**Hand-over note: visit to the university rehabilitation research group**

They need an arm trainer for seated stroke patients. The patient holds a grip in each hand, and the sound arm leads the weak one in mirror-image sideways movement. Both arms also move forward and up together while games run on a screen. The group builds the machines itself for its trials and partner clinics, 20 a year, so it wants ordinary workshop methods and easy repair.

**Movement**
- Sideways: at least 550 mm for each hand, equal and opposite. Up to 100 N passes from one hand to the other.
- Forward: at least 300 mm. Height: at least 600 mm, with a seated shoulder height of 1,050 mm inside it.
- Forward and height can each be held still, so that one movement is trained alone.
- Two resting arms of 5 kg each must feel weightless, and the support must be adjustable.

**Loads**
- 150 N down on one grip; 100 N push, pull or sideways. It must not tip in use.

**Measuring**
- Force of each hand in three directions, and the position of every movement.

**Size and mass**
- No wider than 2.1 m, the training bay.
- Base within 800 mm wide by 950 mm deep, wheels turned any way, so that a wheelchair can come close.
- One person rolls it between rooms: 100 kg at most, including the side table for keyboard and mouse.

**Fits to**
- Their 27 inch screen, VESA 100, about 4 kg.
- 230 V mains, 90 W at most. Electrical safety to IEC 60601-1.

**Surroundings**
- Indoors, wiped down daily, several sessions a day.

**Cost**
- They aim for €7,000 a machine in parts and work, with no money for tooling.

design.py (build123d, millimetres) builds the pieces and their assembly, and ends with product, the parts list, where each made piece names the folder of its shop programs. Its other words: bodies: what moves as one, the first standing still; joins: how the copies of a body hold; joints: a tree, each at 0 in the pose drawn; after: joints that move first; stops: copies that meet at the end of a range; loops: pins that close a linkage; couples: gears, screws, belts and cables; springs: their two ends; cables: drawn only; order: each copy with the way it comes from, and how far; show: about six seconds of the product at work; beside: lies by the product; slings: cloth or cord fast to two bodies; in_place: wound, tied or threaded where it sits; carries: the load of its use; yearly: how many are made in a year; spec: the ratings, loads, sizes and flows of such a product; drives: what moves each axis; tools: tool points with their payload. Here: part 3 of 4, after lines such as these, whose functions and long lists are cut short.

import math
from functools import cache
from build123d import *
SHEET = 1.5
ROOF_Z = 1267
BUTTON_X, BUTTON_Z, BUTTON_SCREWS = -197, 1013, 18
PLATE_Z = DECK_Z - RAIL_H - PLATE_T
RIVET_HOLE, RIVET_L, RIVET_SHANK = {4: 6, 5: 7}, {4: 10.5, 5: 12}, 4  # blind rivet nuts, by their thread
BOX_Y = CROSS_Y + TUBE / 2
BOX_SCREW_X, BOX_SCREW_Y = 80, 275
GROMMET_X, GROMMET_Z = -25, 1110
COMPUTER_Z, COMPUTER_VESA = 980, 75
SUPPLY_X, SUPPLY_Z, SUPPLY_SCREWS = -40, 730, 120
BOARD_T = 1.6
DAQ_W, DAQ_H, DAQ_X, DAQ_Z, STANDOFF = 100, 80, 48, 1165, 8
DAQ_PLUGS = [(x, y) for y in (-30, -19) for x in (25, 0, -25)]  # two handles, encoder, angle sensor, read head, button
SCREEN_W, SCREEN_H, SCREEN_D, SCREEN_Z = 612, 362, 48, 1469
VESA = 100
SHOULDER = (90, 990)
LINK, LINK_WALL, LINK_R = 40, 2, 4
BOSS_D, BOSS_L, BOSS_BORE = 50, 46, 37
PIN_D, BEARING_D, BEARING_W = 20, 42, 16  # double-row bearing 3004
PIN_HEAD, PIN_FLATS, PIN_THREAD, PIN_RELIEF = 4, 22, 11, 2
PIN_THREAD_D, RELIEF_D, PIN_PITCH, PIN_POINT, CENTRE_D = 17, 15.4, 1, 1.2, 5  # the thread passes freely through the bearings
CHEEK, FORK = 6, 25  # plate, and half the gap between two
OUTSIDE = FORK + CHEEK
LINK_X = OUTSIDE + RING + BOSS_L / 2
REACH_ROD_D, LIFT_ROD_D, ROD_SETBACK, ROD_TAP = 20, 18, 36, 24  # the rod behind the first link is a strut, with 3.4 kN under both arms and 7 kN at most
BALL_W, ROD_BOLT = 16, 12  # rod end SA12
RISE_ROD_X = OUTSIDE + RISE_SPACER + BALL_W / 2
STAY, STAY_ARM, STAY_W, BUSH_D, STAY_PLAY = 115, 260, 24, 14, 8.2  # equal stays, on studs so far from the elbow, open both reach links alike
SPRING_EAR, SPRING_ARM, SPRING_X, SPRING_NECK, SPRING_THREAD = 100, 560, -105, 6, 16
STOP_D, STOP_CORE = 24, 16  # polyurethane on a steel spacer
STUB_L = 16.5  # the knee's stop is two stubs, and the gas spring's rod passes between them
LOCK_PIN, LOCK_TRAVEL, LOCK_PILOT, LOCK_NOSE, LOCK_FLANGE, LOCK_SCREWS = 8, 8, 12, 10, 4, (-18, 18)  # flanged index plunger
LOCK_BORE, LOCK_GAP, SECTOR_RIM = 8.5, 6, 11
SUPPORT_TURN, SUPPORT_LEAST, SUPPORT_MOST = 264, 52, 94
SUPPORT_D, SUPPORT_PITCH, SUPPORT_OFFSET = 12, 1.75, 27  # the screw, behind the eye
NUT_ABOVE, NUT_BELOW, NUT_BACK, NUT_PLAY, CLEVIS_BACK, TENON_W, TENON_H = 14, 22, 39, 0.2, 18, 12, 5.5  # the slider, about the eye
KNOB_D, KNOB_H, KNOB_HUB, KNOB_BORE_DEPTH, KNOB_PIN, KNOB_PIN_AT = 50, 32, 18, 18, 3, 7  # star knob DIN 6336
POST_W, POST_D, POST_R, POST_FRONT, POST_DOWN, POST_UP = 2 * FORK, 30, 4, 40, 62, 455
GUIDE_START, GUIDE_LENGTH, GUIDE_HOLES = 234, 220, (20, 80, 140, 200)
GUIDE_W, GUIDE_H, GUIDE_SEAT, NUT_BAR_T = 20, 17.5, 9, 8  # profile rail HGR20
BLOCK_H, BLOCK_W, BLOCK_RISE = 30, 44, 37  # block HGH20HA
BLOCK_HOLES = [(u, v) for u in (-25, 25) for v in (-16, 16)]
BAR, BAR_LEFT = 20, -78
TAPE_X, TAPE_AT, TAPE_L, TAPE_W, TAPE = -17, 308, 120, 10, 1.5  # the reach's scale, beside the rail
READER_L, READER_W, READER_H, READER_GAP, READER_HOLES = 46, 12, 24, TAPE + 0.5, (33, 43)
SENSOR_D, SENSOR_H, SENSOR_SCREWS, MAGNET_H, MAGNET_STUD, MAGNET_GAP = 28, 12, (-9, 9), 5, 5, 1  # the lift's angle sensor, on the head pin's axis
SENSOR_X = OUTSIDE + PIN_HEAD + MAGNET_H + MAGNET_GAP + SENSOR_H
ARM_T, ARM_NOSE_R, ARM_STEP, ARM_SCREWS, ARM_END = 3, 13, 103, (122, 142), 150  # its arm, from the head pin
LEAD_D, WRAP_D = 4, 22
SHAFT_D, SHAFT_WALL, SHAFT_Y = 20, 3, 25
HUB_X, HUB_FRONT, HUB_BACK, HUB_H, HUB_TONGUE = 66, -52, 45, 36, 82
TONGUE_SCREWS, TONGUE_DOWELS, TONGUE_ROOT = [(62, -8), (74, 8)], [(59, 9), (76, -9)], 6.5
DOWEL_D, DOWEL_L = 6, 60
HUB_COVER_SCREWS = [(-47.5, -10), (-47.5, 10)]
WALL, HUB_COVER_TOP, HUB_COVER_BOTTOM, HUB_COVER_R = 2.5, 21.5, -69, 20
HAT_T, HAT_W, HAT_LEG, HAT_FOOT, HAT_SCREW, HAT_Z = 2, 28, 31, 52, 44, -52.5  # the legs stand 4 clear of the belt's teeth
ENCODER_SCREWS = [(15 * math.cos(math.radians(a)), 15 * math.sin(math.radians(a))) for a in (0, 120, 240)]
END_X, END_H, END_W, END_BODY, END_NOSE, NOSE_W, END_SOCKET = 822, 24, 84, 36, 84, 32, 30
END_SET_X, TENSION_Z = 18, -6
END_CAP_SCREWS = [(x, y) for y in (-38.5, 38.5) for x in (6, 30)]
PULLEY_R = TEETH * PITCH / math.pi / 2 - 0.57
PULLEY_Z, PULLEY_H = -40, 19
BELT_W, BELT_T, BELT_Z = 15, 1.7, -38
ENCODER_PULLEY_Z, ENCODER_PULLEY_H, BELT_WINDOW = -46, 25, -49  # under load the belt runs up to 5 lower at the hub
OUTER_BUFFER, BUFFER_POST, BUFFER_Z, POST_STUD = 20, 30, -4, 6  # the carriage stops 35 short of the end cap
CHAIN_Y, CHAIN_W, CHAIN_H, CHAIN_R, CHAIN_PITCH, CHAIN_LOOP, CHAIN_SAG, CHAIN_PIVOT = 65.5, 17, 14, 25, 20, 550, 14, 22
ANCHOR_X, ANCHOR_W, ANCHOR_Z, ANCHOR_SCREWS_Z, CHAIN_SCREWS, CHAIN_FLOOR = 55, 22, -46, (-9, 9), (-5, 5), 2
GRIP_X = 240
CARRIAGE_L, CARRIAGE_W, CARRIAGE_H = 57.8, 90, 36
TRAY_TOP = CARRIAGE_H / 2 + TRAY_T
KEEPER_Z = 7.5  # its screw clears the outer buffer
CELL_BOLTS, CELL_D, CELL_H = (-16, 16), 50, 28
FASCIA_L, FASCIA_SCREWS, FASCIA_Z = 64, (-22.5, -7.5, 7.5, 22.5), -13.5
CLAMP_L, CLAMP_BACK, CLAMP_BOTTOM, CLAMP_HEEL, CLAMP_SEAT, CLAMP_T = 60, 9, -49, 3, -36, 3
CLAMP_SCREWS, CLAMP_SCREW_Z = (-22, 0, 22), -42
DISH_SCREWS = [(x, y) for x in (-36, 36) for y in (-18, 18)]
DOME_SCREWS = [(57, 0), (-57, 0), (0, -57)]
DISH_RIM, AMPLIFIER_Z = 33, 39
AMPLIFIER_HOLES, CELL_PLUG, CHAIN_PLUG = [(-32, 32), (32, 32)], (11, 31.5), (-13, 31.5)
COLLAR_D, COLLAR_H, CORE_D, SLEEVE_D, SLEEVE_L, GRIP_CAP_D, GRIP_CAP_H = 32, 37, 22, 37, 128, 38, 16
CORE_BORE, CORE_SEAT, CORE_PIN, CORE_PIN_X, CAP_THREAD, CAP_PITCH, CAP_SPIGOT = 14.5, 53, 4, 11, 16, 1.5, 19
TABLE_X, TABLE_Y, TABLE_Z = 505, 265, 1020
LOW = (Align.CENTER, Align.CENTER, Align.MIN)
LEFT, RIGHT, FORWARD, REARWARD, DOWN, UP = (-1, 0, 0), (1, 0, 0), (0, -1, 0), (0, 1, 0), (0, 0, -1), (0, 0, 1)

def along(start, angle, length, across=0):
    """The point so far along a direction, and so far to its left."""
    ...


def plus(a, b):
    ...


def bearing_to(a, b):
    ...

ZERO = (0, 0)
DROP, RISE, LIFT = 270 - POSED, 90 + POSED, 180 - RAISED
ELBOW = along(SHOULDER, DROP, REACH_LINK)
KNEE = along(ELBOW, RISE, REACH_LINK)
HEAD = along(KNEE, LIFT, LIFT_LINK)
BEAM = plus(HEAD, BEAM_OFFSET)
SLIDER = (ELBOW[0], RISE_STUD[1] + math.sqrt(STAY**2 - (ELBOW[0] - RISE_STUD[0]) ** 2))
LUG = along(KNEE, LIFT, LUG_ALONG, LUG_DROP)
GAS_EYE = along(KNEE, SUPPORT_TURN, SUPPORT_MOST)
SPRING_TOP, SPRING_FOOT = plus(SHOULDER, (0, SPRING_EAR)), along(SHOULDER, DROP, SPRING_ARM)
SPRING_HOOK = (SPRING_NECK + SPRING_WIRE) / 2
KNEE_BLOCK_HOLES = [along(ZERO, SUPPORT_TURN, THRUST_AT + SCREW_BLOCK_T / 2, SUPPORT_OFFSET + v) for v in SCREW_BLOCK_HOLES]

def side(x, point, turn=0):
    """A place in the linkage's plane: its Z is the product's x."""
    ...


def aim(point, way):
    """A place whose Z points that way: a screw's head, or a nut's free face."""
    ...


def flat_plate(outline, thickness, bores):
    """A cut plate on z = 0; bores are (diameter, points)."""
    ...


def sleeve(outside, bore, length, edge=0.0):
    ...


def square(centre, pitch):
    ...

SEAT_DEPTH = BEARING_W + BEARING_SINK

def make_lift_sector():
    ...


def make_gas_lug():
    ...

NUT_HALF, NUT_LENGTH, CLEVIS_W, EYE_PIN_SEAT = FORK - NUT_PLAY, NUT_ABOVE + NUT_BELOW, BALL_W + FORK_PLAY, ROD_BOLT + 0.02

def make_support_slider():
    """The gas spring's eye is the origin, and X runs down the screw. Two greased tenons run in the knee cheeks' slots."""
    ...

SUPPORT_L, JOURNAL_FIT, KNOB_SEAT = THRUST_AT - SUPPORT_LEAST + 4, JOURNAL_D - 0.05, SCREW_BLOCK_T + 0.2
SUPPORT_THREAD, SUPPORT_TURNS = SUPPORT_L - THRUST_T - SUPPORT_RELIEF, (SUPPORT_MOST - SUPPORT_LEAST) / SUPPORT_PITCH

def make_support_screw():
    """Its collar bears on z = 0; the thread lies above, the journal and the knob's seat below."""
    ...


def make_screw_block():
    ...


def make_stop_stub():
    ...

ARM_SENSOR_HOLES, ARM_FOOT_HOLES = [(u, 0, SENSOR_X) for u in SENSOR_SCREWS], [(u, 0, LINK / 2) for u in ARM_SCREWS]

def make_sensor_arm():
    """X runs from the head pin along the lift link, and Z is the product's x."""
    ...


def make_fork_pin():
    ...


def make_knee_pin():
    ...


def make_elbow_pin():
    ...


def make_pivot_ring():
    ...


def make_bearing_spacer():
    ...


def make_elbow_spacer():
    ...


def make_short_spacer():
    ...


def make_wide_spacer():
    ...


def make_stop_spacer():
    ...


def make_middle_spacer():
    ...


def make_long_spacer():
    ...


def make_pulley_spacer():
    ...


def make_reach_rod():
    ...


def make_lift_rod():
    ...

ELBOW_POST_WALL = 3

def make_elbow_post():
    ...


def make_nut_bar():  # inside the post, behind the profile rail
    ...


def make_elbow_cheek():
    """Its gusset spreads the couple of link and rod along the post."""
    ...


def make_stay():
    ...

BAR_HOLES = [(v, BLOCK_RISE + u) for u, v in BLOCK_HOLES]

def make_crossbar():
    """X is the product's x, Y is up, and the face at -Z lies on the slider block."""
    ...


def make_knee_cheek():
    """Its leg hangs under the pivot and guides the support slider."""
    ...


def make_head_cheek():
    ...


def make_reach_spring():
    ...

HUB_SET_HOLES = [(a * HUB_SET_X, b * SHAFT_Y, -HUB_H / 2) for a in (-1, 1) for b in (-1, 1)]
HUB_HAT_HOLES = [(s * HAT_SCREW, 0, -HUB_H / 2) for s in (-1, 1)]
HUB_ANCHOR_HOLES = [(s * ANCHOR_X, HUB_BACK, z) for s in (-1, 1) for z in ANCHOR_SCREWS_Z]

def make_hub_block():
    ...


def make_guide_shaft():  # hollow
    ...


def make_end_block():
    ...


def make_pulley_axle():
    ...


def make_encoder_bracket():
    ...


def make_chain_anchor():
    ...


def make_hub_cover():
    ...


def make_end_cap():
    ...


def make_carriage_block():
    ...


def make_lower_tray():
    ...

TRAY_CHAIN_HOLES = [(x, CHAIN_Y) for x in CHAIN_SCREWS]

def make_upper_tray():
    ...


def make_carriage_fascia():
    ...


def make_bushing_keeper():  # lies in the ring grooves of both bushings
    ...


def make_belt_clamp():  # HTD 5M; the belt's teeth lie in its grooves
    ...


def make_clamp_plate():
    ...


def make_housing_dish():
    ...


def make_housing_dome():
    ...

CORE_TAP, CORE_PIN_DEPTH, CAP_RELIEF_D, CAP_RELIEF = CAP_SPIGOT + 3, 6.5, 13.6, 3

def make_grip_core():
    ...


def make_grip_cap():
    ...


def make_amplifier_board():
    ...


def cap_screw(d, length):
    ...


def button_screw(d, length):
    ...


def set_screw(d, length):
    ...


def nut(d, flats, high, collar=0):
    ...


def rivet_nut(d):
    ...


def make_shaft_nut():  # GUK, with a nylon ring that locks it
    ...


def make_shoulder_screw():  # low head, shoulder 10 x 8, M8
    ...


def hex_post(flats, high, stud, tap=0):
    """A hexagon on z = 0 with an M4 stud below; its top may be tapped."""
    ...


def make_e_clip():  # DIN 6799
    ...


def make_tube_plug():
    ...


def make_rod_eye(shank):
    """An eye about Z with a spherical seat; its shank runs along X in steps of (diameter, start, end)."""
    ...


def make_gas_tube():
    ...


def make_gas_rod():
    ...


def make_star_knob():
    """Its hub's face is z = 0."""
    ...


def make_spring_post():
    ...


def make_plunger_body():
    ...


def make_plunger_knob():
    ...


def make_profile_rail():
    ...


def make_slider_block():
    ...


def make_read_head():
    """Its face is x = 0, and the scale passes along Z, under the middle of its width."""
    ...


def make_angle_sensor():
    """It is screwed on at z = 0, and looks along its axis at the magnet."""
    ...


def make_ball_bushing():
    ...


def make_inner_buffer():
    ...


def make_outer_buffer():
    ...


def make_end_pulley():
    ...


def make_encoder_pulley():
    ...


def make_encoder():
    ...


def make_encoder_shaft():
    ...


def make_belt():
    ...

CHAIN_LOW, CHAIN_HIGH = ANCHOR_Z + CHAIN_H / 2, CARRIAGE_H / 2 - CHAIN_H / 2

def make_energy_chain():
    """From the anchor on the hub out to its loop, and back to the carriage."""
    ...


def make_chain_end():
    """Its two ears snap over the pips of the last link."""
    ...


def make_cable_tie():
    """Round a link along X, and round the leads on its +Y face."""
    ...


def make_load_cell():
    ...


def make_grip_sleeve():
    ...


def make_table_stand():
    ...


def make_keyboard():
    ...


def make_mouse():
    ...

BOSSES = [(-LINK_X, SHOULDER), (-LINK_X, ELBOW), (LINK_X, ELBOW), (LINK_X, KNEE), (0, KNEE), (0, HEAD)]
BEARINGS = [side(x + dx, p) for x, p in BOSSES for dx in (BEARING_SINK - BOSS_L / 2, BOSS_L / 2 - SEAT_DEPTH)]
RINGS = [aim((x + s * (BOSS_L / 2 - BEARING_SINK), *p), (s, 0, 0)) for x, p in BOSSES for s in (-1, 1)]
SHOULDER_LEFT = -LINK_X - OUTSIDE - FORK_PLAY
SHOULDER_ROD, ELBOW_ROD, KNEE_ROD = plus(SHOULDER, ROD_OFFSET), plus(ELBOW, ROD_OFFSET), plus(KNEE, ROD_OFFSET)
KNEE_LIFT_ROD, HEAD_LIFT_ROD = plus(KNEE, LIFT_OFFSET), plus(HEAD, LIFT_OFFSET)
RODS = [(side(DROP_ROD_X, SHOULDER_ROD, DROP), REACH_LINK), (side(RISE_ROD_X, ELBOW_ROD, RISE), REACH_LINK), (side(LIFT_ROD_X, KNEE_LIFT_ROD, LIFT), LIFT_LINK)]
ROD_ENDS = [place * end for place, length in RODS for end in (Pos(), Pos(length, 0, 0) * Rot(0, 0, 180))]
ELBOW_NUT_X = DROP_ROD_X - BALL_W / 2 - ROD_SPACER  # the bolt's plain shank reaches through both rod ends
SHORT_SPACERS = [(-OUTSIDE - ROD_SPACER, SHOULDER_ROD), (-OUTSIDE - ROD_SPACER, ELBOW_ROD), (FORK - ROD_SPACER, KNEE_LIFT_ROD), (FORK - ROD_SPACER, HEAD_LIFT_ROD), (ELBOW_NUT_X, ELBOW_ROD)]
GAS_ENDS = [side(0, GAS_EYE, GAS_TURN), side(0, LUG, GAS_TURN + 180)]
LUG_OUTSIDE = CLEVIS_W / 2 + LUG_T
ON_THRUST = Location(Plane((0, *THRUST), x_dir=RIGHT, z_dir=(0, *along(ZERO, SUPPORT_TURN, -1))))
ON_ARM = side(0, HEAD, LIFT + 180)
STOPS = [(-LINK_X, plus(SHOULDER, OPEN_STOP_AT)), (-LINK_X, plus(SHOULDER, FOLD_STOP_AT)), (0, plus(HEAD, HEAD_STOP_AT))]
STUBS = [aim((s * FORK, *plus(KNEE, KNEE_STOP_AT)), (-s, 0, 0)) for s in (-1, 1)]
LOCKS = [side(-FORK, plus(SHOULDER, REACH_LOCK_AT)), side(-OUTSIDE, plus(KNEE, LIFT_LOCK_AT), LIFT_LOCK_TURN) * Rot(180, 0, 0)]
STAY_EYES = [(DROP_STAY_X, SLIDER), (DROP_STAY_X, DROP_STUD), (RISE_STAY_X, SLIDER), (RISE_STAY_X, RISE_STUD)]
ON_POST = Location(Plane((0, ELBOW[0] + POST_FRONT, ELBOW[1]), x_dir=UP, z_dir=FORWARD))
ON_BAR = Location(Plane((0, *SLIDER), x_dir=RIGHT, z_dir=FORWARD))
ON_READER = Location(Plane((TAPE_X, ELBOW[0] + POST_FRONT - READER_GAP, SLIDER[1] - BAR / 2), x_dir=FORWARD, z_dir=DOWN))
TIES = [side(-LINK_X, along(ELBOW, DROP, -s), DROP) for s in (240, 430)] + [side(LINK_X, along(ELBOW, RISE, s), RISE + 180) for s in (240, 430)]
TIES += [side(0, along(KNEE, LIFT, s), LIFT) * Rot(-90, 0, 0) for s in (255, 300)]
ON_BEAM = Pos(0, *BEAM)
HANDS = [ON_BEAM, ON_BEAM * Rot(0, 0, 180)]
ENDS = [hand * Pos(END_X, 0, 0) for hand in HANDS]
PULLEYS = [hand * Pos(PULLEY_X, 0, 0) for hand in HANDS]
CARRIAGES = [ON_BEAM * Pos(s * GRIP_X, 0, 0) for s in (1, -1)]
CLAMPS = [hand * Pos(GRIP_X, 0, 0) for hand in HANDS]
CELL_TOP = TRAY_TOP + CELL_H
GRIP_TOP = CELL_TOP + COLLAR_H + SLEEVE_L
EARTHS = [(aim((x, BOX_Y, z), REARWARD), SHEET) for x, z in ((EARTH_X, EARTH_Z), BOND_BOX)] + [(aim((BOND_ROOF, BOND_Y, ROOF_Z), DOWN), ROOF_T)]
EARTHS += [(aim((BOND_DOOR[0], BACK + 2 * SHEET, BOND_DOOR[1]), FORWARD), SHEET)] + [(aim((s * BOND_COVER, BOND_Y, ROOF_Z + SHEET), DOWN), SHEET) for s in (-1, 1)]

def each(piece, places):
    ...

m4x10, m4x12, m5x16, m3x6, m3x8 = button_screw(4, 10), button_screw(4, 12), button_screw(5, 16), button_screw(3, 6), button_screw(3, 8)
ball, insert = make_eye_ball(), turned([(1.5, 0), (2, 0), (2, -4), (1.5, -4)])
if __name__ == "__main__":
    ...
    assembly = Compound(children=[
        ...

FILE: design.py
        side(LOCK_GAP + CHEEK - FORK, KNEE, LIFT) * Rot(180, 0, 0) * make_lift_sector(),  # Lift sector-1
        *each(make_gas_lug(), [side(x, LUG, LIFT + 180) for x in (-LUG_OUTSIDE, CLEVIS_W / 2)]),  # Gas lug
        *each(sleeve(BEARING_D, 27.5, BEARING_W), BEARINGS),  # Link bearing outer
        *each(sleeve(27, PIN_D, BEARING_W), BEARINGS),  # Link bearing inner
        *each(make_bearing_spacer(), [side(x - BOSS_L / 2 + SEAT_DEPTH, p) for x, p in BOSSES]),  # Bearing spacer
        *each(make_pivot_ring(), RINGS),  # Pivot ring
        side(-FORK, ELBOW) * make_elbow_spacer(),  # Elbow spacer-1
        *each(make_fork_pin(), [aim((SHOULDER_LEFT, *SHOULDER), LEFT), aim((OUTSIDE, *HEAD), RIGHT)]),  # Fork pin
        aim((LINK_X + FORK, *ELBOW), RIGHT) * make_elbow_pin(),  # Elbow pin-1
        aim((LINK_X + FORK, *KNEE), RIGHT) * make_knee_pin(),  # Knee pin-1
        *each(make_shaft_nut(), [aim((-FORK, *SHOULDER), RIGHT), aim((-LINK_X - FORK, *ELBOW), LEFT), aim((-OUTSIDE, *KNEE), LEFT), aim((-OUTSIDE, *HEAD), LEFT)]),  # Pin nut

        side(0, plus(ELBOW, (POST_FRONT + POST_D / 2, 0)), 90) * make_elbow_post(),  # Elbow post-1
        *each(make_tube_plug(), [Pos(0, ELBOW[0] + POST_FRONT + POST_D / 2, ELBOW[1] + z) * Rot(turn, 0, 0) for z, turn in ((POST_UP, 0), (-POST_DOWN, 180))]),  # Tube plug
        *each(make_elbow_cheek(), [side(x, ELBOW) for x in (-OUTSIDE, FORK)]),  # Elbow cheek
        *each(make_knee_cheek(), [side(x, KNEE) for x in (-OUTSIDE, FORK)]),  # Knee cheek
        *each(make_head_cheek(), [side(x, HEAD) for x in (-OUTSIDE, FORK)]),  # Head cheek
        *each(make_reach_rod(), [place for place, length in RODS[:2]]),  # Reach rod
        RODS[2][0] * make_lift_rod(),  # Lift rod-1
        *each(make_rod_eye([(11, 13, 20), (ROD_BOLT, 20, 54)]), ROD_ENDS),  # Rod end
        *each(ball, ROD_ENDS),  # Rod end ball
        *each(nut(12, 18, 6), [end * Pos(ROD_SETBACK, 0, 0) * Rot(0, -90, 0) * Rot(0, 0, 90) for end in ROD_ENDS]),  # Rod nut
        *each(make_short_spacer(), [side(x, p) for x, p in SHORT_SPACERS]),  # Short spacer
        *each(make_wide_spacer(), [side(OUTSIDE, p) for p in (ELBOW_ROD, KNEE_ROD)]),  # Wide spacer
        *each(make_middle_spacer(), [side(-LINK_X - FORK, SHOULDER_ROD), side(-FORK, KNEE_LIFT_ROD), side(-FORK, HEAD_LIFT_ROD)]),  # Middle spacer
        *each(make_long_spacer(), [side(-FORK, ELBOW_ROD), side(-FORK, KNEE_ROD)]),  # Long spacer
        *each(cap_screw(12, 80), [aim((-FORK, *SHOULDER_ROD), RIGHT), aim((OUTSIDE, *KNEE_LIFT_ROD), RIGHT), aim((OUTSIDE, *HEAD_LIFT_ROD), RIGHT)]),  # Fork bolt
        aim((RISE_ROD_X + BALL_W / 2, *ELBOW_ROD), RIGHT) * cap_screw(12, 150),  # Elbow bolt-1
        aim((RISE_ROD_X + BALL_W / 2, *KNEE_ROD), RIGHT) * cap_screw(12, 110),  # Knee bolt-1
        aim((LUG_OUTSIDE, *LUG), RIGHT) * cap_screw(12, 45),  # Lug bolt-1
        *each(nut(12, 18, 10.8, 3.6), [aim((x, *p), LEFT) for x, p in ((SHOULDER_LEFT, SHOULDER_ROD), (ELBOW_NUT_X, ELBOW_ROD), (-OUTSIDE, KNEE_ROD), (-OUTSIDE, KNEE_LIFT_ROD), (-OUTSIDE, HEAD_LIFT_ROD), (-LUG_OUTSIDE, LUG))]),  # Bolt nut

        ON_POST * Pos(GUIDE_START, 0, 0) * make_profile_rail(),  # Profile rail-1
        ON_POST * Pos(GUIDE_START, 0, -ELBOW_POST_WALL - NUT_BAR_T) * make_nut_bar(),  # Nut bar-1
        *each(cap_screw(5, 20), [ON_POST * Pos(GUIDE_START + x, 0, GUIDE_SEAT) for x in GUIDE_HOLES]),  # Rail screw
        ON_POST * Pos(SLIDER[1] - ELBOW[1] + BLOCK_RISE, 0, 0) * make_slider_block(),  # Slider block-1
        ON_BAR * make_crossbar(),  # Crossbar-1
        *each(cap_screw(5, 25), [ON_BAR * Pos(x, y, BAR / 2) for x, y in BAR_HOLES]),  # Crossbar screw
        *each(make_stay(), [side(x - CHEEK / 2, SLIDER, bearing_to(SLIDER, p)) for x, p in STAY_EYES[1::2]]),  # Stay
        *each(sleeve(BUSH_D + 0.04, 10.02, 8), [side(x - 4, p) for x, p in STAY_EYES]),  # Stay bush
        *each(make_shoulder_screw(), [aim((x + s * STAY_PLAY / 2, *p), (s, 0, 0)) for (x, p), s in zip(STAY_EYES, (-1, -1, 1, -1))]),  # Stay screw
        ON_READER * make_read_head(),  # Read head-1
        *each(cap_screw(3, 30), [ON_READER * Pos(u, 0, READER_H) for u in READER_HOLES]),  # Read head screw
        ON_POST * Pos(TAPE_AT, -TAPE_X, 0) * Box(TAPE_L, TAPE_W, TAPE, align=LOW),  # Reach tape-1
        ON_ARM * Pos(0, 0, OUTSIDE + PIN_HEAD) * hex_post(10, MAGNET_H, MAGNET_STUD),  # Sensor magnet-1
        ON_ARM * make_sensor_arm(),  # Sensor arm-1
        ON_ARM * Pos(0, 0, SENSOR_X) * Rot(180, 0, 0) * make_angle_sensor(),  # Angle sensor-1
        *each(m3x8, [ON_ARM * Pos(x, y, z + ARM_T) for x, y, z in ARM_SENSOR_HOLES]),  # Sensor screw
        *each(rivet_nut(4), [ON_ARM * Pos(*p) for p in ARM_FOOT_HOLES]),  # Link rivet nut
        *each(m4x12, [ON_ARM * Pos(x, y, z + ARM_T) for x, y, z in ARM_FOOT_HOLES]),  # Sensor arm screw

        *each(make_spring_post(), [aim((SHOULDER_LEFT, *SPRING_TOP), LEFT), aim((-LINK_X - OUTSIDE, *SPRING_FOOT), LEFT)]),  # Spring post
        aim((SHOULDER_LEFT + CHEEK, *SPRING_TOP), RIGHT) * nut(8, 13, 6.8, 2.4),  # Spring nut-1
        side(SPRING_X, SPRING_TOP, bearing_to(SPRING_TOP, SPRING_FOOT)) * Pos(-SPRING_HOOK, 0, 0) * Rot(0, 90, 0) * Rot(0, 0, 90) * make_reach_spring(),  # Reach spring-1
        GAS_ENDS[1] * make_gas_tube(),  # Gas spring tube-1
        GAS_ENDS[0] * make_gas_rod(),  # Gas spring rod-1
        *each(ball, GAS_ENDS),  # Gas spring ball
        side(0, GAS_EYE, SUPPORT_TURN) * make_support_slider(),  # Support slider-1
        side(-45 / 2, GAS_EYE) * Cylinder(ROD_BOLT / 2, 45, align=LOW),  # Eye pin-1
        ON_THRUST * make_support_screw(),  # Support screw-1
        ON_THRUST * make_screw_block(),  # Screw block-1
        *each(button_screw(6, 16), [aim((s * OUTSIDE, *plus(KNEE, p)), (s, 0, 0)) for s in (-1, 1) for p in KNEE_BLOCK_HOLES]),  # Block screw
        ON_THRUST * Pos(0, 0, -KNOB_SEAT) * Rot(180, 0, 0) * make_star_knob(),  # Support knob-1
        ON_THRUST * aim((-KNOB_HUB / 2, 0, -KNOB_SEAT - KNOB_PIN_AT), RIGHT) * sleeve(KNOB_PIN, 1.8, KNOB_HUB),  # Knob pin-1
        *each(make_stop_stub(), STUBS),  # Stop stub
        *each(sleeve(STOP_D, STOP_CORE - 0.4, STUB_L - 0.5), [stub * Pos(0, 0, 0.5) for stub in STUBS]),  # Stub sleeve
        *each(button_screw(8, 20), [stub * aim((0, 0, -CHEEK), DOWN) for stub in STUBS]),  # Stub screw
        *each(make_stop_spacer(), [side(x - FORK, p) for x, p in STOPS]),  # Stop spacer
        *each(sleeve(STOP_D, STOP_CORE - 0.4, 2 * FORK - 2), [side(x - FORK + 1, p) for x, p in STOPS]),  # Stop sleeve
        aim((-FORK, *STOPS[0][1]), RIGHT) * button_screw(8, 65),  # Open stop bolt-1
        *each(button_screw(8, 75), [aim((SHOULDER_LEFT, *STOPS[1][1]), LEFT), aim((OUTSIDE, *STOPS[2][1]), RIGHT)]),  # Stop bolt
        *each(nut(8, 13, 6.8, 2.4), [aim((-FORK, *STOPS[1][1]), RIGHT), aim((-OUTSIDE, *STOPS[2][1]), LEFT)]),  # Stop nut
        *each(make_plunger_body(), LOCKS),  # Plunger body
        *each(make_plunger_knob(), LOCKS),  # Plunger knob
        *each(button_screw(5, 10), [lock * Pos(u, 0, LOCK_FLANGE) for lock in LOCKS for u in LOCK_SCREWS]),  # Plunger screw
        *each(make_cable_tie(), TIES),  # Cable tie

        ON_BEAM * make_hub_block(),  # Hub block-1
        *each(button_screw(8, 20), [ON_BEAM * aim((s * OUTSIDE, y, z), (s, 0, 0)) for s in (-1, 1) for y, z in TONGUE_SCREWS]),  # Hub screw
        *each(Cylinder(DOWEL_D / 2, DOWEL_L, align=LOW), [ON_BEAM * side(-DOWEL_L / 2, p) for p in TONGUE_DOWELS]),  # Hub dowel
        *each(make_guide_shaft(), [ON_BEAM * Pos(0, s * SHAFT_Y, 0) for s in (-1, 1)]),  # Guide shaft
        *each(set_screw(6, 8), [ON_BEAM * aim(p, DOWN) for p in HUB_SET_HOLES]),  # Hub set screw
        *each(make_inner_buffer(), [hand * aim((HUB_X, s * SHAFT_Y, 0), RIGHT) for hand in HANDS for s in (-1, 1)]),  # Inner buffer
        *each(hex_post(8, BUFFER_POST, POST_STUD, 12), [end * aim((0, 0, BUFFER_Z), LEFT) for end in ENDS]),  # Buffer post
        *each(make_outer_buffer(), [end * aim((-BUFFER_POST, 0, BUFFER_Z), LEFT) for end in ENDS]),  # Outer buffer
        *each(make_end_block(), ENDS),  # End block
        *each(set_screw(6, 6), [end * aim((END_SET_X, s * (SHAFT_Y + SHAFT_D / 2 + 6), 0), (0, s, 0)) for end in ENDS for s in (-1, 1)]),  # End set screw
        *each(make_pulley_axle(), PULLEYS),  # Pulley axle
        *each(sleeve(18, 6.4, 1.6), [p * Pos(0, 0, END_H / 2) for p in PULLEYS]),  # Axle washer
        *each(button_screw(6, 8), [p * Pos(0, 0, END_H / 2 + 1.6) for p in PULLEYS]),  # Axle screw
        *each(cap_screw(4, 30), [end * aim((END_NOSE, 0, TENSION_Z), RIGHT) for end in ENDS]),  # Tension screw
        *each(make_end_pulley(), [p * Pos(0, 0, PULLEY_Z) for p in PULLEYS]),  # End pulley
        *each(sleeve(26, 15.6, 8), [p * Pos(0, 0, PULLEY_Z + z) for p in PULLEYS for z in (0, PULLEY_H - 8)]),  # Pulley bearing outer
        *each(sleeve(15.1, 10, 8), [p * Pos(0, 0, PULLEY_Z + z) for p in PULLEYS for z in (0, PULLEY_H - 8)]),  # Pulley bearing inner
        *each(make_pulley_spacer(), [p * Pos(0, 0, PULLEY_Z + 8) for p in PULLEYS]),  # Pulley spacer
        *each(make_e_clip(), [p * Pos(0, 0, PULLEY_Z - 1) for p in PULLEYS]),  # Axle clip
        ON_BEAM * make_encoder_bracket(),  # Encoder bracket-1
        *each(m4x10, [ON_BEAM * aim((x, y, z - HAT_T), DOWN) for x, y, z in HUB_HAT_HOLES]),  # Encoder bracket screw

        ON_BEAM * Pos(0, 0, HAT_Z) * make_encoder(),  # Encoder-1
        ON_BEAM * Pos(0, 0, HAT_Z) * make_encoder_shaft(),  # Encoder shaft-1
        *each(m3x6, [ON_BEAM * Pos(x, y, HAT_Z + HAT_T) for x, y in ENCODER_SCREWS]),  # Encoder screw
        ON_BEAM * Pos(0, 0, ENCODER_PULLEY_Z) * make_encoder_pulley(),  # Encoder pulley-1
        ON_BEAM * aim((10.5, 0, ENCODER_PULLEY_Z + ENCODER_PULLEY_H / 2), RIGHT) * set_screw(4, 8),  # Pulley set screw-1
        ON_BEAM * Pos(0, 0, BELT_Z) * make_belt(),  # Mirror belt-1
        *each(make_chain_anchor(), [ON_BEAM * Pos(s * ANCHOR_X, 0, 0) for s in (1, -1)]),  # Chain anchor
        *each(button_screw(4, 8), [ON_BEAM * aim((x, y + HAT_T, z), REARWARD) for x, y, z in HUB_ANCHOR_HOLES]),  # Anchor screw
        *each(make_energy_chain(), [ON_BEAM * Pos(0, CHAIN_Y, 0) * Rot(0, 0, turn) for turn in (0, 180)]),  # Energy chain
        *each(make_chain_end(), [c * Pos(0, CHAIN_Y, CARRIAGE_H / 2) * Rot(0, 0, turn) for c, turn in zip(CARRIAGES, (0, 180))]),  # Chain end
        *each(button_screw(3, 10), [ON_BEAM * Pos(s * ANCHOR_X + u, CHAIN_Y, ANCHOR_Z + CHAIN_FLOOR) for s in (1, -1) for u in CHAIN_SCREWS]),  # Fixed chain screw
        *each(nut(3, 5.5, 2.4, 1.6), [ON_BEAM * aim((s * ANCHOR_X + u, CHAIN_Y, ANCHOR_Z - HAT_T), DOWN) for s in (1, -1) for u in CHAIN_SCREWS]),  # Chain nut
        *each(m3x6, [c * aim((x, y, CARRIAGE_H / 2 - CHAIN_FLOOR), DOWN) for c in CARRIAGES for x, y in TRAY_CHAIN_HOLES]),  # Moving chain screw
        ON_BEAM * make_hub_cover(),  # Hub cover-1
        *each(m3x8, [ON_BEAM * aim((s * (HUB_X + WALL), y, z), (s, 0, 0)) for s in (-1, 1) for y, z in HUB_COVER_SCREWS]),  # Hub cover screw
        *each(make_end_cap(), ENDS),  # End cap
        *each(insert, [end * aim((x, y, END_H / 2), DOWN) for end in ENDS for x, y in END_CAP_SCREWS]),  # End cap insert
        *each(cap_screw(3, 30), [end * aim((x, y, -END_H / 2), DOWN) for end in ENDS for x, y in END_CAP_SCREWS]),  # End cap screw

        *each(make_carriage_block(), CARRIAGES),  # Carriage block
        *each(make_ball_bushing(), [c * aim((0, s * SHAFT_Y, 0), RIGHT) for c in CARRIAGES for s in (-1, 1)]),  # Ball bushing
        *each(make_bushing_keeper(), [c * Rot(0, 0, turn) * side(CARRIAGE_L / 2, ZERO) for c in CARRIAGES for turn in (0, 180)]),  # Bushing keeper
        *each(m3x6, [c * Rot(0, 0, turn) * side(CARRIAGE_L / 2 + SHEET, (0, KEEPER_Z)) for c in CARRIAGES for turn in (0, 180)]),  # Keeper screw
        *each(make_carriage_fascia(), [c * Pos(0, -CARRIAGE_W / 2, 0) * Rot(90, 0, 0) for c in CARRIAGES]),  # Carriage fascia
        *each(m3x6, [c * aim((x, -CARRIAGE_W / 2 - SHEET, FASCIA_Z), FORWARD) for c in CARRIAGES for x in FASCIA_SCREWS]),  # Fascia screw
        *each(make_lower_tray(), [c * Pos(0, 0, -TRAY_TOP) for c in CARRIAGES]),  # Lower tray
        *each(make_upper_tray(), [c * Pos(0, 0, CARRIAGE_H / 2) for c in CARRIAGES]),  # Upper tray
        *each(make_belt_clamp(), CLAMPS),  # Belt clamp
        *each(make_clamp_plate(), [c * Pos(0, -PULLEY_R - BELT_T, 0) * Rot(90, 0, 0) for c in CLAMPS]),  # Clamp plate
        *each(button_screw(3, 10), [c * aim((x, -PULLEY_R - BELT_T - CLAMP_T, CLAMP_SCREW_Z), FORWARD) for c in CLAMPS for x in CLAMP_SCREWS]),  # Clamp screw
        *each(make_load_cell(), [c * Pos(0, 0, TRAY_TOP) for c in CARRIAGES]),  # Load cell
        *each(cap_screw(5, 65), [c * aim((x, 0, CLAMP_SEAT), DOWN) for c in CARRIAGES for x in CELL_BOLTS]),  # Cell bolt
        *each(make_housing_dish(), CARRIAGES),  # Housing dish
        *each(m3x6, [c * Pos(x, y, TRAY_TOP + WALL) for c in CARRIAGES for x, y in DISH_SCREWS]),  # Dish screw
        *each(insert, [c * Pos(x, y, AMPLIFIER_Z) for c in CARRIAGES for x, y in AMPLIFIER_HOLES]),  # Dish insert
        *each(make_amplifier_board(), [c * Pos(0, 0, AMPLIFIER_Z) for c in CARRIAGES]),  # Amplifier board
        *each(m3x6, [c * Pos(x, y, AMPLIFIER_Z + BOARD_T) for c in CARRIAGES for x, y in AMPLIFIER_HOLES]),  # Amplifier screw
        *each(make_housing_dome(), CARRIAGES),  # Housing dome
        *each(insert, [c * aim((x, y, DISH_RIM + WALL), DOWN) for c in CARRIAGES for x, y in DOME_SCREWS]),  # Dome insert
        *each(m3x6, [c * aim((x, y, DISH_RIM), DOWN) for c in CARRIAGES for x, y in DOME_SCREWS]),  # Dome screw
        *each(make_grip_core(), [c * Pos(0, 0, CELL_TOP) for c in CARRIAGES]),  # Grip core
        *each(sleeve(CORE_PIN, 2.4, 12), [c * Pos(CORE_PIN_X, 0, CELL_TOP - 6) for c in CARRIAGES]),  # Grip pin
        *each(cap_screw(8, 65), [c * Pos(0, 0, CELL_TOP + CORE_SEAT) for c in CARRIAGES]),  # Grip bolt
        *each(make_grip_sleeve(), [c * Pos(0, 0, CELL_TOP + COLLAR_H) for c in CARRIAGES]),  # Grip sleeve
        *each(make_grip_cap(), [c * Pos(0, 0, GRIP_TOP) for c in CARRIAGES]),  # Grip cap

        Pos(TABLE_X, TABLE_Y, 0) * make_table_stand(),  # Table stand-1
        Pos(TABLE_X - 45, TABLE_Y + 85, TABLE_Z - 12) * flat_plate(RectangleRounded(280, 440, 15), 12, []),  # Table top-1
        Pos(TABLE_X - 110, TABLE_Y + 75, TABLE_Z) * make_keyboard(),  # Keyboard-1
        Pos(TABLE_X + 35, TABLE_Y + 40, TABLE_Z) * Rot(0, 0, 120) * make_mouse(),  # Mouse-1
    ])


def of(name, *numbers):
    return [f"{name}-{k}" for k in numbers or (1,)]


def first(name, count):
    return of(name, *range(1, count + 1))


def made(name, material, finish, **more):
    return {name: {"folder": name.lower().replace(" ", "_"), "material": material, "finish": finish, **more}}


def standard(size, *names, finish="zinc steel"):
    return {name: {"bought": size, "finish": finish} for name in names}


def unit(name, sold_as, material, finish, grams, threads=(), **more):
    return {name: {"bought": sold_as, "material": material, "finish": finish, "grams": grams, **({"threads": list(threads)} if threads else {}), **more}}


def thread(d, start, way, length, male=False, pitch=None):
    coarse = {3: 0.5, 4: 0.7, 5: 0.8, 6: 1, 8: 1.25, 12: 1.75}
    return {"male": male, "d": d, "pitch": pitch or coarse[d], "from": list(start), "to": [a + b * length for a, b in zip(start, way)]}


def rivet_unit(name, d, grams):
    return unit(name, f"blind rivet nut M{d}, knurled, flush head", "steel", ZINC, grams, [thread(d, (0, 0, -RIVET_SHANK), DOWN, RIVET_L[d] - RIVET_SHANK)])


def put(copies, way, travel=40):
    return {"put": copies, "from": [round(v, 5) for v in way], "travel": travel}


def fit(name, steps, way, travel):
    """A group that is built aside, and then put in."""
    return [{"group": name, "steps": steps}, put(["@" + name], way, travel)]


def heading(angle):
    """A direction in the linkage's plane."""
    return (0, *along(ZERO, angle, 1))


def hinge(name, on, moves, x, point, **more):
    return {"name": name, "type": "hinge", "on": on, "moves": moves, "at": [x, *point], "axis": LEFT, **more}


def loop(a, b, x, point):
    return {"between": [a, b], "at": [x, *point], "axis": RIGHT}


def bearing(k):
    return of("Link bearing outer", k) + of("Link bearing inner", k)


def link_steps(name, bosses, angle, studs):
    """A link is welded, bored and coated; then each boss takes its bearings with the spacer between them, and a greased ring in each mouth."""
    steps = [{"put": of(name)}, put(of("Link boss", bosses[0]), heading(angle + 180)), put(of("Link boss", bosses[1]), heading(angle)), *studs]
    for k in bosses:
        steps += [put(bearing(2 * k - 1), LEFT, 20), put(of("Bearing spacer", k), RIGHT), put(bearing(2 * k), RIGHT, 20), put(of("Pivot ring", 2 * k - 1), LEFT, 10), put(of("Pivot ring", 2 * k), RIGHT, 10)]
    return steps


def rod_steps(rod, k, angle):
    steps = [{"put": [rod]}]
    for end, way in ((2 * k - 1, heading(angle + 180)), (2 * k, heading(angle))):
        steps += fit(f"rod end {end}", [{"put": of("Rod end", end) + of("Rod end ball", end)}, put(of("Rod nut", end), [-v for v in way], 30)], way, 25)
    return steps


def stop_steps(k, way, travel):
    return fit(f"stop {k}", [{"put": of("Stop spacer", k)}, put(of("Stop sleeve", k), RIGHT, 55)], way, travel)


def stub_steps(k, inward, outward):
    return fit(f"stub {k}", [{"put": of("Stop stub", k)}, put(of("Stub sleeve", k), inward, 20)], inward, 20) + [put(of("Stub screw", k), outward, 25)]


def lock_steps(k, way):
    return [put(of("Plunger body", k) + of("Plunger knob", k), way, 15), put(of("Plunger screw", 2 * k - 1, 2 * k), way, 120)]


def earth_steps(copies, way):
    """Studs are clinched in from the far side of the sheet; way is where they point."""
    return [put(of("Earth stud", *copies), [-v for v in way], 15), put(of("Earth nut", *copies), way, 15)]


def hand_steps(k):
    """One side of the beam: 1 is the right, 2 the left."""
    out, back = (RIGHT, LEFT) if k == 1 else (LEFT, RIGHT)
    two = lambda name: of(name, 2 * k - 1, 2 * k)
    several = lambda name, n: of(name, *range(n * (k - 1) + 1, n * k + 1))
    carriage = [
        {"put": of("Carriage block", k)}, put(two("Ball bushing"), RIGHT, 80), put(two("Bushing keeper"), UP), put(of("Keeper screw", 2 * k - 1), RIGHT, 10), put(of("Keeper screw", 2 * k), LEFT, 10),
        put(of("Carriage fascia", k), FORWARD), put(several("Fascia screw", 4), FORWARD, 10), put(of("Lower tray", k), DOWN), put(of("Upper tray", k), UP), put(of("Belt clamp", k), DOWN),
        put(of("Load cell", k), UP), put(two("Cell bolt"), DOWN, 80),
    ]
    pulley = lambda j: of("Pulley bearing outer", j) + of("Pulley bearing inner", j)
    end = [
        {"put": of("End block", k)}, put(of("Pulley axle", k), DOWN), put(of("Tension screw", k), out), put(of("Axle washer", k), UP, 10), put(of("Axle screw", k), UP, 15),
        *fit(f"pulley {k}", [{"put": of("End pulley", k)}, put(pulley(2 * k - 1), DOWN, 15), put(of("Pulley spacer", k), UP, 20), put(pulley(2 * k), UP, 15)], DOWN, 30), put(of("Axle clip", k), back, 20),
        put(of("Buffer post", k), back, 10), put(of("Outer buffer", k), back, 15),
    ]
    near, far = (FORWARD, REARWARD) if k == 1 else (REARWARD, FORWARD)
    return [put(two("Inner buffer"), out, 800), *fit(f"carriage {k}", carriage, out, 680), *fit(f"end {k}", end, out, 40),
            put(of("End set screw", 2 * k - 1), near, 10), put(of("End set screw", 2 * k), far, 10)]


def handle_steps(k):
    several = lambda name, n: of(name, *range(n * (k - 1) + 1, n * k + 1))
    return [
        *fit(f"dish {k}", [{"put": of("Housing dish", k)}, put(several("Dish insert", 2), UP, 10)], UP, 40), put(several("Dish screw", 4), UP, 20), put(of("Amplifier board", k), UP, 20), put(several("Amplifier screw", 2), UP, 10),
        *fit(f"dome {k}", [{"put": of("Housing dome", k)}, put(several("Dome insert", 3), DOWN, 10)], UP, 40), put(several("Dome screw", 3), DOWN, 8),
        put(of("Grip pin", k), UP, 50), put(of("Grip core", k), UP, 50), put(of("Grip bolt", k), UP, 185), put(of("Grip sleeve", k), UP, 135), put(of("Grip cap", k), UP, 25),
    ]


def carriage_copies(k):
    counts = {"Carriage block": 1, "Ball bushing": 2, "Bushing keeper": 2, "Keeper screw": 2, "Carriage fascia": 1, "Fascia screw": 4, "Lower tray": 1, "Upper tray": 1, "Belt clamp": 1, "Clamp plate": 1,
              "Clamp screw": 3, "Load cell": 1, "Cell bolt": 2, "Housing dish": 1, "Dish screw": 4, "Dish insert": 2, "Amplifier board": 1, "Amplifier screw": 2, "Housing dome": 1, "Dome insert": 3,
              "Dome screw": 3, "Grip core": 1, "Grip pin": 1, "Grip bolt": 1, "Grip sleeve": 1, "Grip cap": 1, "Chain end": 1, "Moving chain screw": 2}
    return [copy for name, n in counts.items() for copy in of(name, *range(n * (k - 1) + 1, n * k + 1))]


def pairs(a, b, how):
    return [[x, y, how] for x, y in zip(a, b)]


def twice(copies):
    return [copy for copy in copies for _ in range(2)]


STEEL, ALLOY, SHEET_ALLOY, TURNING_STEEL = "mild steel S235", "aluminium 6061-T6", "aluminium 5052-H32", "free-cutting steel 11SMnPb30"
WHITE, BLACK, ZINC = "white paint", "black plastic", "zinc steel"
CASTOR, ROD_END, PLUNGER = "twin-wheel castor 100 with brake, offset 30, stem M12", "rod end SA12 T/K", "flanged index plunger, pin 8, with rest position"
GAS_SPRING = "friction gas spring 10/28, stroke 150, 455 over its rod eyes, 1100 N, friction 125 N, damped on extension"
PROFILE_GUIDE, ENCODER, BUTTON, TABLE = "profile rail guide HGR20 x 220 with block HGH20HA", "absolute multi-turn encoder 38, shaft 6, 5 V SSI", "surface push button 56, 24 V 1 A", "pedestal table"
ENERGY_CHAIN, LINK_BEARING = "snap-open energy chain 11 x 7, R25, with end brackets", "double-row ball bearing 3004-2RS, 20 x 42 x 16"
BEAM_Y, BEAM_Z = BEAM


def cable(d, finish, spots):
    """Through (body, point) spots; at each it leans to the shorter of its two spans."""
    points = [Vector(point) for body, point in spots]
    spans = [(b - a) / (b - a).length ** 2 for a, b in zip(points, points[1:])]
    ways = [(before + after).normalized() for before, after in zip(spans[:1] + spans, spans + spans[-1:])]
    return {"d": d, "finish": finish, "through": [[spot[0], [round(v, 1) for v in point], [round(v, 3) for v in way]] for spot, point, way in zip(spots, points, ways)]}


def on(body, *points):
    return [(body, point) for point in points]


def moved(spots, shift):
    return [(body, Vector(point) + Vector(shift)) for body, point in spots]


# The harness, from the hub down: beside the lift link, behind both reach links, and slack in a spiral wrap round each pivot.
ON_LINK = (LINK + LEAD_D) / 2 + 0.2
LANES = [(LEAD_D, 0, 0), (-LEAD_D, 0, 0), (0, 0, 0), (LEAD_D / 2, 3.5, 0), (-LEAD_D / 2, 3.5, 0)]


def by_link(body, start, angle, *places):
    """Spots beside a link: x, how far along it, and how far to its left."""
    return on(body, *[(x, *along(start, angle, s, across)) for x, s, across in places])


def lift_run(k):
    """On the lift link's left face, where the lanes lie one above the other."""
    across, out = LANES[k][:2]
    return by_link("lift link", KNEE, LIFT, *[(-ON_LINK - out, s, across) for s in (318, 305, 252, 242)])


UNDER_LUG = by_link("lift link", KNEE, LIFT, (5, 366, 72), (-30, 345, 48))
HUB_LOOP = by_link("lift link", KNEE, LIFT, (-14, 300, 126), (-38, 284, 94), (-42, 315, 55), (-34, 337, 20))  # slack that reaches round the head's stop with the link lowered
KNEE_WRAP = by_link("lift link", KNEE, LIFT, (-37, 205, 34), (-27, 182, 88), (18, 140, 102)) + on("knee", (53, *plus(KNEE, (-90, -24)))) + by_link("rise link", KNEE, RISE, (58, -62, 48))
RISE_RUN = by_link("rise link", ELBOW, RISE, (82, 552, 26), (86, 522, -12), (72, 495, -30), *[(LINK_X, s, -ON_LINK) for s in (460, 445, 160, 145)], (40, 118, -30), (25, 92, -10))
ELBOW_WRAP = (by_link("rise link", ELBOW, RISE, (22, 62, 36)) + on("elbow", (16, *plus(ELBOW, (-88, 0))), (-25, *plus(ELBOW, (-95, -5))))
              + by_link("drop link", ELBOW, DROP, (-LINK_X, -15, -60), (-62, -65, -40)))
DROP_RUN = (by_link("drop link", ELBOW, DROP, (-76, -100, -30), (-84.5, -120, -14), (-84.5, -140, 14), (-70, -165, 31), *[(-LINK_X, -s, ON_LINK) for s in (205, 220, 455, 470)], (-66, -520, 32))
            + on("frame", (-70, *plus(SHOULDER, (46, -72))), (-66, *plus(SHOULDER, (40, 15)))))
SHOULDER_WRAP = on("frame", (-62, *plus(SHOULDER, (5, 46))), (-64, *plus(SHOULDER, (-44, 30))), (-84, 2, 1020), (-104, -2, 1055), (-106, 20, 1085))


def plug_in(k):
    """Through the grommet to one of the acquisition board's sockets."""
    x, z = along((GROMMET_X, GROMMET_Z), 60 * k, 5)
    u, v, y = DAQ_X - DAQ_PLUGS[k][0], DAQ_Z + DAQ_PLUGS[k][1], BOX_Y + STANDOFF + BOARD_T
    return on("frame", (x - 45, 90, z + 25), (x, BOX_Y - 35, z), (x, BOX_Y, z), (x, BOX_Y + 30, z), ((x + u) / 2, BOX_Y + 65, (z + v) / 2), (u, y + 25, v), (u, y + 1, v))


def lead(k, finish, start, harness):
    return cable(LEAD_D, finish, start + moved(harness, LANES[k]) + plug_in(k))


def handle_cables(k, s, body):
    """Load cell to amplifier, and amplifier through the energy chain to the acquisition board."""
    at = lambda *points: moved(on(body, *points), (s * GRIP_X, *BEAM))
    board, mouth = AMPLIFIER_Z + BOARD_T + 1, -s * ANCHOR_W / 2
    cell = at((22, 12, 40), (32, 16, 42), (30, 24, 56), (*CELL_PLUG, 56), (*CELL_PLUG, board))
    out = at((*CHAIN_PLUG, board), (*CHAIN_PLUG, 56), (-28, 22, 52), (-27, 21, 36), (-20, 29, 28), (-3, 36, 28), (0, 49, 28), (0.6 * mouth, 59, 28), (2.4 * mouth, 64, 24), (2.2 * mouth, CHAIN_Y, 11), (mouth, CHAIN_Y, 10))
    high, low, turn = CHAIN_HIGH - CHAIN_SAG, CHAIN_LOW - CHAIN_SAG, (CHAIN_LOOP, (CHAIN_HIGH + CHAIN_LOW) / 2 - CHAIN_SAG)
    bow = [(CHAIN_LOOP - 20, high + 2), *[along(turn, a, CHAIN_R - 0.5) for a in (80, 40, 0, -40, -80)], (CHAIN_LOOP - 20, low + 1.2), (ANCHOR_X + 35, CHAIN_LOW - 0.5), (ANCHOR_X + 15, CHAIN_LOW)]
    chain = at(*[(s * u, CHAIN_Y, CHAIN_HIGH - v) for u, v in ((CHAIN_PIVOT, 0.3), (CHAIN_PIVOT + 30, 0.6))]) + moved(on("beam", *[(s * x, CHAIN_Y, z) for x, z in bow]), (0, *BEAM))
    loop_down = moved(on("beam", (s * (ANCHOR_X - ANCHOR_W / 2), CHAIN_Y, CHAIN_LOW), (s * 36, CHAIN_Y - 3, CHAIN_LOW - 9), (s * 46, CHAIN_Y - 8, -80), (s * 54, CHAIN_Y, -122), (s * 48, CHAIN_Y + 35, -185)), (0, *BEAM))
    coupling = cable(10, PALE, loop_down[2:4])  # a five-pin M8 plug and socket, so that the lead in the chain is changed by itself
    return [cable(3, "grey rubber", cell), lead(k, PALE, out + chain + loop_down + moved(HUB_LOOP, LANES[k]) + lift_run(k), FROM_KNEE), coupling]


FROM_ELBOW = DROP_RUN + SHOULDER_WRAP
FROM_KNEE = KNEE_WRAP + RISE_RUN + ELBOW_WRAP + FROM_ELBOW
PALE, DARK = "#e8e8e4 plastic", "black rubber"
SUPPLY_LOW, SUPPLY_TOP, COMPUTER_TOP, IN_BOX = SUPPLY_Z - 75, SUPPLY_Z + 75, COMPUTER_Z + 56, BOX_Y + 20


def earth_lead(a, b, *between):
    """From ring terminal to ring terminal, on two of the studs."""
    start, end = [(EARTHS[k][0] * Pos(0, 0, 9)).position for k in (a, b)]
    return cable(2.5, "green plastic", on("frame", start, *between, end))


def over_screen(x, hand):
    """A lead's slack stands in a loop behind the screen's top edge."""
    return on("frame", *[(x + hand * u, y, SCREEN_Z + SCREEN_H / 2 + v) for u, y, v in ((42, 8, -70), (36, -8, -5), (0, -12, 20), (-36, -8, -5), (-42, 8, -70))])


def to_roof(u, v):
    return on("frame", *[(u, BOX_SCREW_Y + v, ROOF_Z + z) for z in (-45, 0, 30)])


product = {
    "name": "Bilateral mirror-motion arm trainer",
    "yearly": 20,
    "pieces": {
        **{k: v for name in ("Base plate", "Base rail", "Rail cap", "Post", "Side tie", "Cross tube", "Spring cheek", "Lock cheek", "Roof plate", "Base weight", "Link boss", "Short stud",
                             "Long stud", "Reach sector", "Lift sector", "Gas lug", "Elbow cheek", "Stay") for k, v in made(name, STEEL, WHITE).items()},
        **{k: v for name in ("Drop tube", "Rise tube", "Lift tube", "Elbow post") for k, v in made(name, "structural steel S355", WHITE).items()},
        **{k: v for name in ("Left face", "Left side", "Right face", "Right side", "Rear door", "Carriage fascia", "Sensor arm") for k, v in made(name, SHEET_ALLOY, WHITE).items()},
        **{k: v for name in ("Reach rod", "Lift rod", "Crossbar", "Knee cheek", "Head cheek", "Lower tray", "Upper tray") for k, v in made(name, ALLOY, WHITE).items()},
        **{k: v for name in ("Hub block", "End block", "Carriage block", "Screw block") for k, v in made(name, ALLOY, "aluminium").items()},
        **made("Support slider", ALLOY, "aluminium", threads=[thread(SUPPORT_D, (NUT_BELOW, SUPPORT_OFFSET, 0), LEFT, NUT_LENGTH)]),
        **made("Support screw", TURNING_STEEL, ZINC, threads=[thread(SUPPORT_D, (0, 0, SUPPORT_L), DOWN, SUPPORT_THREAD, True)]),
        **made("Grip core", ALLOY, "aluminium", threads=[thread(CAP_THREAD, (0, 0, COLLAR_H + SLEEVE_L), DOWN, CORE_TAP, pitch=CAP_PITCH)]),
        **made("Grip cap", ALLOY, "aluminium", threads=[thread(CAP_THREAD, (0, 0, -CAP_RELIEF), DOWN, CAP_SPIGOT - CAP_RELIEF, True, CAP_PITCH)]),
        **{k: v for name in ("Bearing spacer", "Pivot ring", "Elbow spacer", "Short spacer", "Wide spacer", "Middle spacer", "Long spacer", "Stop spacer", "Stop stub", "Pulley spacer", "Pulley axle") for k, v in made(name, TURNING_STEEL, ZINC).items()},
        **{k: v for name in ("Fork pin", "Elbow pin", "Knee pin") for k, v in made(name, "alloy steel 42CrMo4", ZINC).items()},  # bar bought quenched and tempered
        **{k: v for name in ("Hub cover", "End cap", "Housing dish", "Housing dome") for k, v in made(name, "PA12", WHITE).items()},
        **made("Control box", SHEET_ALLOY, "dark grey paint"), **made("Screen bracket", SHEET_ALLOY, "black paint"), **made("Reach spring", "spring steel", "blackened steel"),
        **made("Guide shaft", "hardened shaft steel", "chrome"),  # cut from shafting that is sold hardened, ground and chromed
        **made("Encoder bracket", SHEET_ALLOY, "aluminium"), **made("Chain anchor", SHEET_ALLOY, "aluminium"),
        **made("Bushing keeper", "stainless steel 304", "stainless steel"), **made("Belt clamp", ALLOY, "black paint"), **made("Clamp plate", ALLOY, "black paint"),
        **made("Nut bar", STEEL, ZINC), **made("Amplifier board", "FR4", "green plastic"), **made("Acquisition board", "FR4", "green plastic"),

        **standard("ISO7380 M3x6", "Button screw", "Supply screw", "Acquisition screw", "Encoder screw", "Moving chain screw", "Keeper screw", "Fascia screw", "Dish screw", "Amplifier screw", "Dome screw"),
        **standard("ISO7380 M3x8", "Hub cover screw", "Sensor screw"), **standard("ISO7380 M3x10", "Fixed chain screw"), **standard("ISO7380 M3x10", "Clamp screw", finish="blackened steel"),
        **standard("ISO7380 M4x8", "Computer screw", "Anchor screw"),
        **standard("ISO7380 M4x12", "Deck screw", "Skirt screw", finish="blackened steel"), **standard("ISO7380 M4x12", "Rear screw", "Door screw", "Screen screw", "Sensor arm screw"),
        **standard("ISO7380 M4x10", "Side screw", "Encoder bracket screw"), **standard("ISO7380 M5x10", "Plunger screw"), **standard("ISO7380 M5x16", "Box screw", "Bracket screw", "Cord clip screw"),
        **standard("ISO7380 M6x8", "Axle screw"), **standard("ISO7380 M6x16", "Block screw"), **standard("ISO7380 M8x20", "Hub screw", "Weight screw", "Stub screw"), **standard("ISO7380 M8x75", "Stop bolt"),
        **standard("ISO4762 M3x30", "Read head screw", "End cap screw"), **standard("ISO4762 M5x20", "Rail screw"), **standard("ISO4762 M5x25", "Crossbar screw"), **standard("ISO4762 M4x30", "Tension screw"),
        **standard("ISO4762 M5x65", "Cell bolt"), **standard("ISO4762 M12x45", "Lug bolt"), **standard("ISO4762 M12x80", "Fork bolt"), **standard("ISO4762 M12x110", "Knee bolt"),
        **standard("ISO4762 M12x150", "Elbow bolt"), **standard("ISO4762 M8x65", "Grip bolt"),  # cap screws are class 12.9, button screws 10.9
        **standard("ISO4026 M4x8", "Pulley set screw"), **standard("ISO4026 M6x6", "End set screw"), **standard("ISO4026 M6x8", "Hub set screw"), **standard("ISO7380 M8x65", "Open stop bolt"),  # set with thread locker
        **standard("ISO10511 M3", "Chain nut"), **standard("ISO10511 M4", "Earth nut"), **standard("ISO7040 M8", "Stop nut", "Spring nut"), **standard("ISO4035 M12", "Rod nut"),
        **standard("ISO7040 M12", "Castor nut", "Bolt nut"), **standard("DIN6799 8", "Axle clip"), **standard("INSERT M3x4", "Dish insert", "Dome insert", "End cap insert", finish="brass"), **standard("STANDOFF M3x8", "Standoff"),
        **standard("STUD M4x12", "Earth stud"), **standard("ISO2338 6x60", "Hub dowel"), **standard("ISO2338 12x45", "Eye pin"), **standard("BEARING 6000", "Pulley bearing outer", "Pulley bearing inner"),
        **unit("Link bearing outer", LINK_BEARING, "steel", "steel", 60), **unit("Link bearing inner", LINK_BEARING, "steel", "steel", 30),
        **unit("Pin nut", "self-locking shaft nut GUK M17x1", "steel", ZINC, 20, [thread(PIN_THREAD_D, (0, 0, 0), UP, 8.7, pitch=PIN_PITCH)]), **unit("Grip pin", "spring pin ISO 8752 4 x 12", "spring steel", "blackened steel", 1),
        **rivet_unit("Cover rivet nut", 4, 1), **rivet_unit("Frame rivet nut", 5, 2), **rivet_unit("Link rivet nut", 4, 1),
        **unit("Cord clip", "P-clip 7 for M5", "PA6", BLACK, 1), **unit("Tube plug", "ribbed tube plug 50 x 30", "TPE", "white plastic", 8),
        **unit("Edge trim", "edge protector clip for 1.5 sheet, 30 long", "TPE", "white plastic", 0.5), **unit("Lead clip", "self-adhesive cable clip 3", "PA6", "white plastic", 1),

        **unit("Castor stem", CASTOR, "steel", ZINC, 110, [thread(12, (0, 0, PLATE_Z), UP, 25, True)]), **unit("Castor body", CASTOR, "PA6", "dark grey plastic", 220),
        **unit("Castor wheels", CASTOR, "PA6", "grey plastic", 340),
        **unit("Button base", BUTTON, "ABS", "yellow plastic", 20, [thread(3, (s * BUTTON_SCREWS, 0, 0), UP, 5.5) for s in (-1, 1)]), **unit("Button head", BUTTON, "ABS", BLACK, 10),
        **unit("Computer", "mini computer 19 V 45 W with fan, VESA 75", "aluminium", BLACK, 520, [thread(4, (x, y, 0), UP, 8) for x, y in square(ZERO, COMPUTER_VESA)]),
        **unit("Power supply", "enclosed medical power supply 230 V to 19 V 120 W", "aluminium", "aluminium", 480, [thread(3, (0, s * SUPPLY_SCREWS / 2, 0), UP, 6) for s in (-1, 1)]),
        **unit("Mains inlet", "IEC C14 inlet with switch and fuse, 250 V 2 A, snap-in", "PA6", BLACK, 35), **unit("Box grommet", "grommet 26 x 1.5", "rubber", "black rubber", 3),
        **unit("Roof grommet", "grommet 26 x 3", "rubber", "black rubber", 4),
        **unit("Screen", "27 inch monitor 19 V 30 W, VESA 100", "ABS", "#0b0b0d plastic", 3900, [thread(4, (x, 0, z), FORWARD, 10) for x, z in square(ZERO, VESA)]),
        **unit("Camera", "USB webcam 5 V with clip", "ABS", BLACK, 110),
        **unit("Rod end", ROD_END, "steel", ZINC, 65, [thread(12, (20, 0, 0), RIGHT, 34, True)]), **unit("Rod end ball", ROD_END, "steel", "steel", 21),
        **unit("Profile rail", PROFILE_GUIDE, "steel", "steel", 485), **unit("Slider block", PROFILE_GUIDE, "steel", "steel", 390, [thread(5, (x, y, BLOCK_H), DOWN, 6) for x, y in BLOCK_HOLES]),
        **unit("Stay bush", "sintered bronze bush 10 x 14 x 8", "sintered bronze", "bronze", 4),
        **unit("Stay screw", "low-head shoulder screw 10 x 8, M8, with locking patch", "steel", "blackened steel", 16, [thread(8, (0, 0, -STAY_PLAY), DOWN, 13, True)]),
        **unit("Read head", "magnetic absolute read head 5 V SSI", "PA6", BLACK, 30),
        **unit("Reach tape", "magnetic scale tape 10 x 120, self-adhesive", "rubber", BLACK, 4.5),
        **unit("Angle sensor", "touchless absolute angle sensor 28, 5 V SSI", "aluminium", "aluminium", 25, [thread(3, (u, 0, 0), UP, 7) for u in SENSOR_SCREWS]),
        **unit("Sensor magnet", "diametral magnet in a hexagon holder, stud M4 with locking patch", "aluminium", "aluminium", 3, [thread(4, (0, 0, 0), DOWN, MAGNET_STUD, True)]),
        **unit("Spring post", "tension spring post M8, with locking patch", "steel", ZINC, 19, [thread(8, (0, 0, 0), DOWN, SPRING_THREAD, True)]),
        **unit("Gas spring tube", GAS_SPRING, "steel", WHITE, 390), **unit("Gas spring rod", GAS_SPRING, "steel", "chrome", 180), **unit("Gas spring ball", GAS_SPRING, "steel", "steel", 21),
        **unit("Stop sleeve", "polyurethane buffer sleeve 24 x 16 x 48, 90 Shore A", "TPU", "black rubber", 15), **unit("Stub sleeve", "polyurethane buffer sleeve 24 x 16 x 16", "TPU", "black rubber", 5),
        **unit("Support knob", "star knob DIN 6336, 50, with protruding steel hub, bore 10, cross drilled", "steel", BLACK, 50), **unit("Knob pin", "spring pin ISO 8752 3 x 18", "spring steel", "blackened steel", 0.6),
        **unit("Plunger body", PLUNGER, "steel", ZINC, 40), **unit("Plunger knob", PLUNGER, "steel", BLACK, 25),
        **unit("Cable tie", "cable tie 4 x 250", "PA6", "white plastic", 1, flexible=True),
        **unit("Inner buffer", "ribbed shaft buffer 20 x 34 x 20", "silicone", "#eeeae0 plastic", 12),
        **unit("Outer buffer", "rubber buffer 15 x 20, stud M4 x 10", "rubber", "black rubber", 7, [thread(4, (0, 0, 0), DOWN, 10, True)]),
        **unit("Buffer post", "hexagon spacer M4 x 30, male and female", "steel", ZINC, 12, [thread(4, (0, 0, 0), DOWN, POST_STUD, True), thread(4, (0, 0, BUFFER_POST), DOWN, 12)]),
        **unit("Axle washer", "washer ISO 7093 M6", "steel", ZINC, 3), **unit("End pulley", "toothed idler pulley HTD 5M, 26 teeth, seats 26", "aluminium", "aluminium", 38),
        **unit("Encoder pulley", "toothed pulley HTD 5M, 26 teeth, 25 wide, bore 6, no flanges", "aluminium", "aluminium", 75, [thread(4, (3, 0, ENCODER_PULLEY_H / 2), RIGHT, 15)]),
        **unit("Encoder", ENCODER, "aluminium", BLACK, 105, [thread(3, (x, y, 0), DOWN, 6) for x, y in ENCODER_SCREWS]), **unit("Encoder shaft", ENCODER, "steel", "steel", 10),
        **unit("Mirror belt", "toothed belt HTD 3650-5M-15, steel-corded polyurethane", "TPU", "black rubber", 220),
        **unit("Energy chain", ENERGY_CHAIN, "PA6", BLACK, 130, flexible=True), **unit("Chain end", ENERGY_CHAIN, "PA6", BLACK, 4),
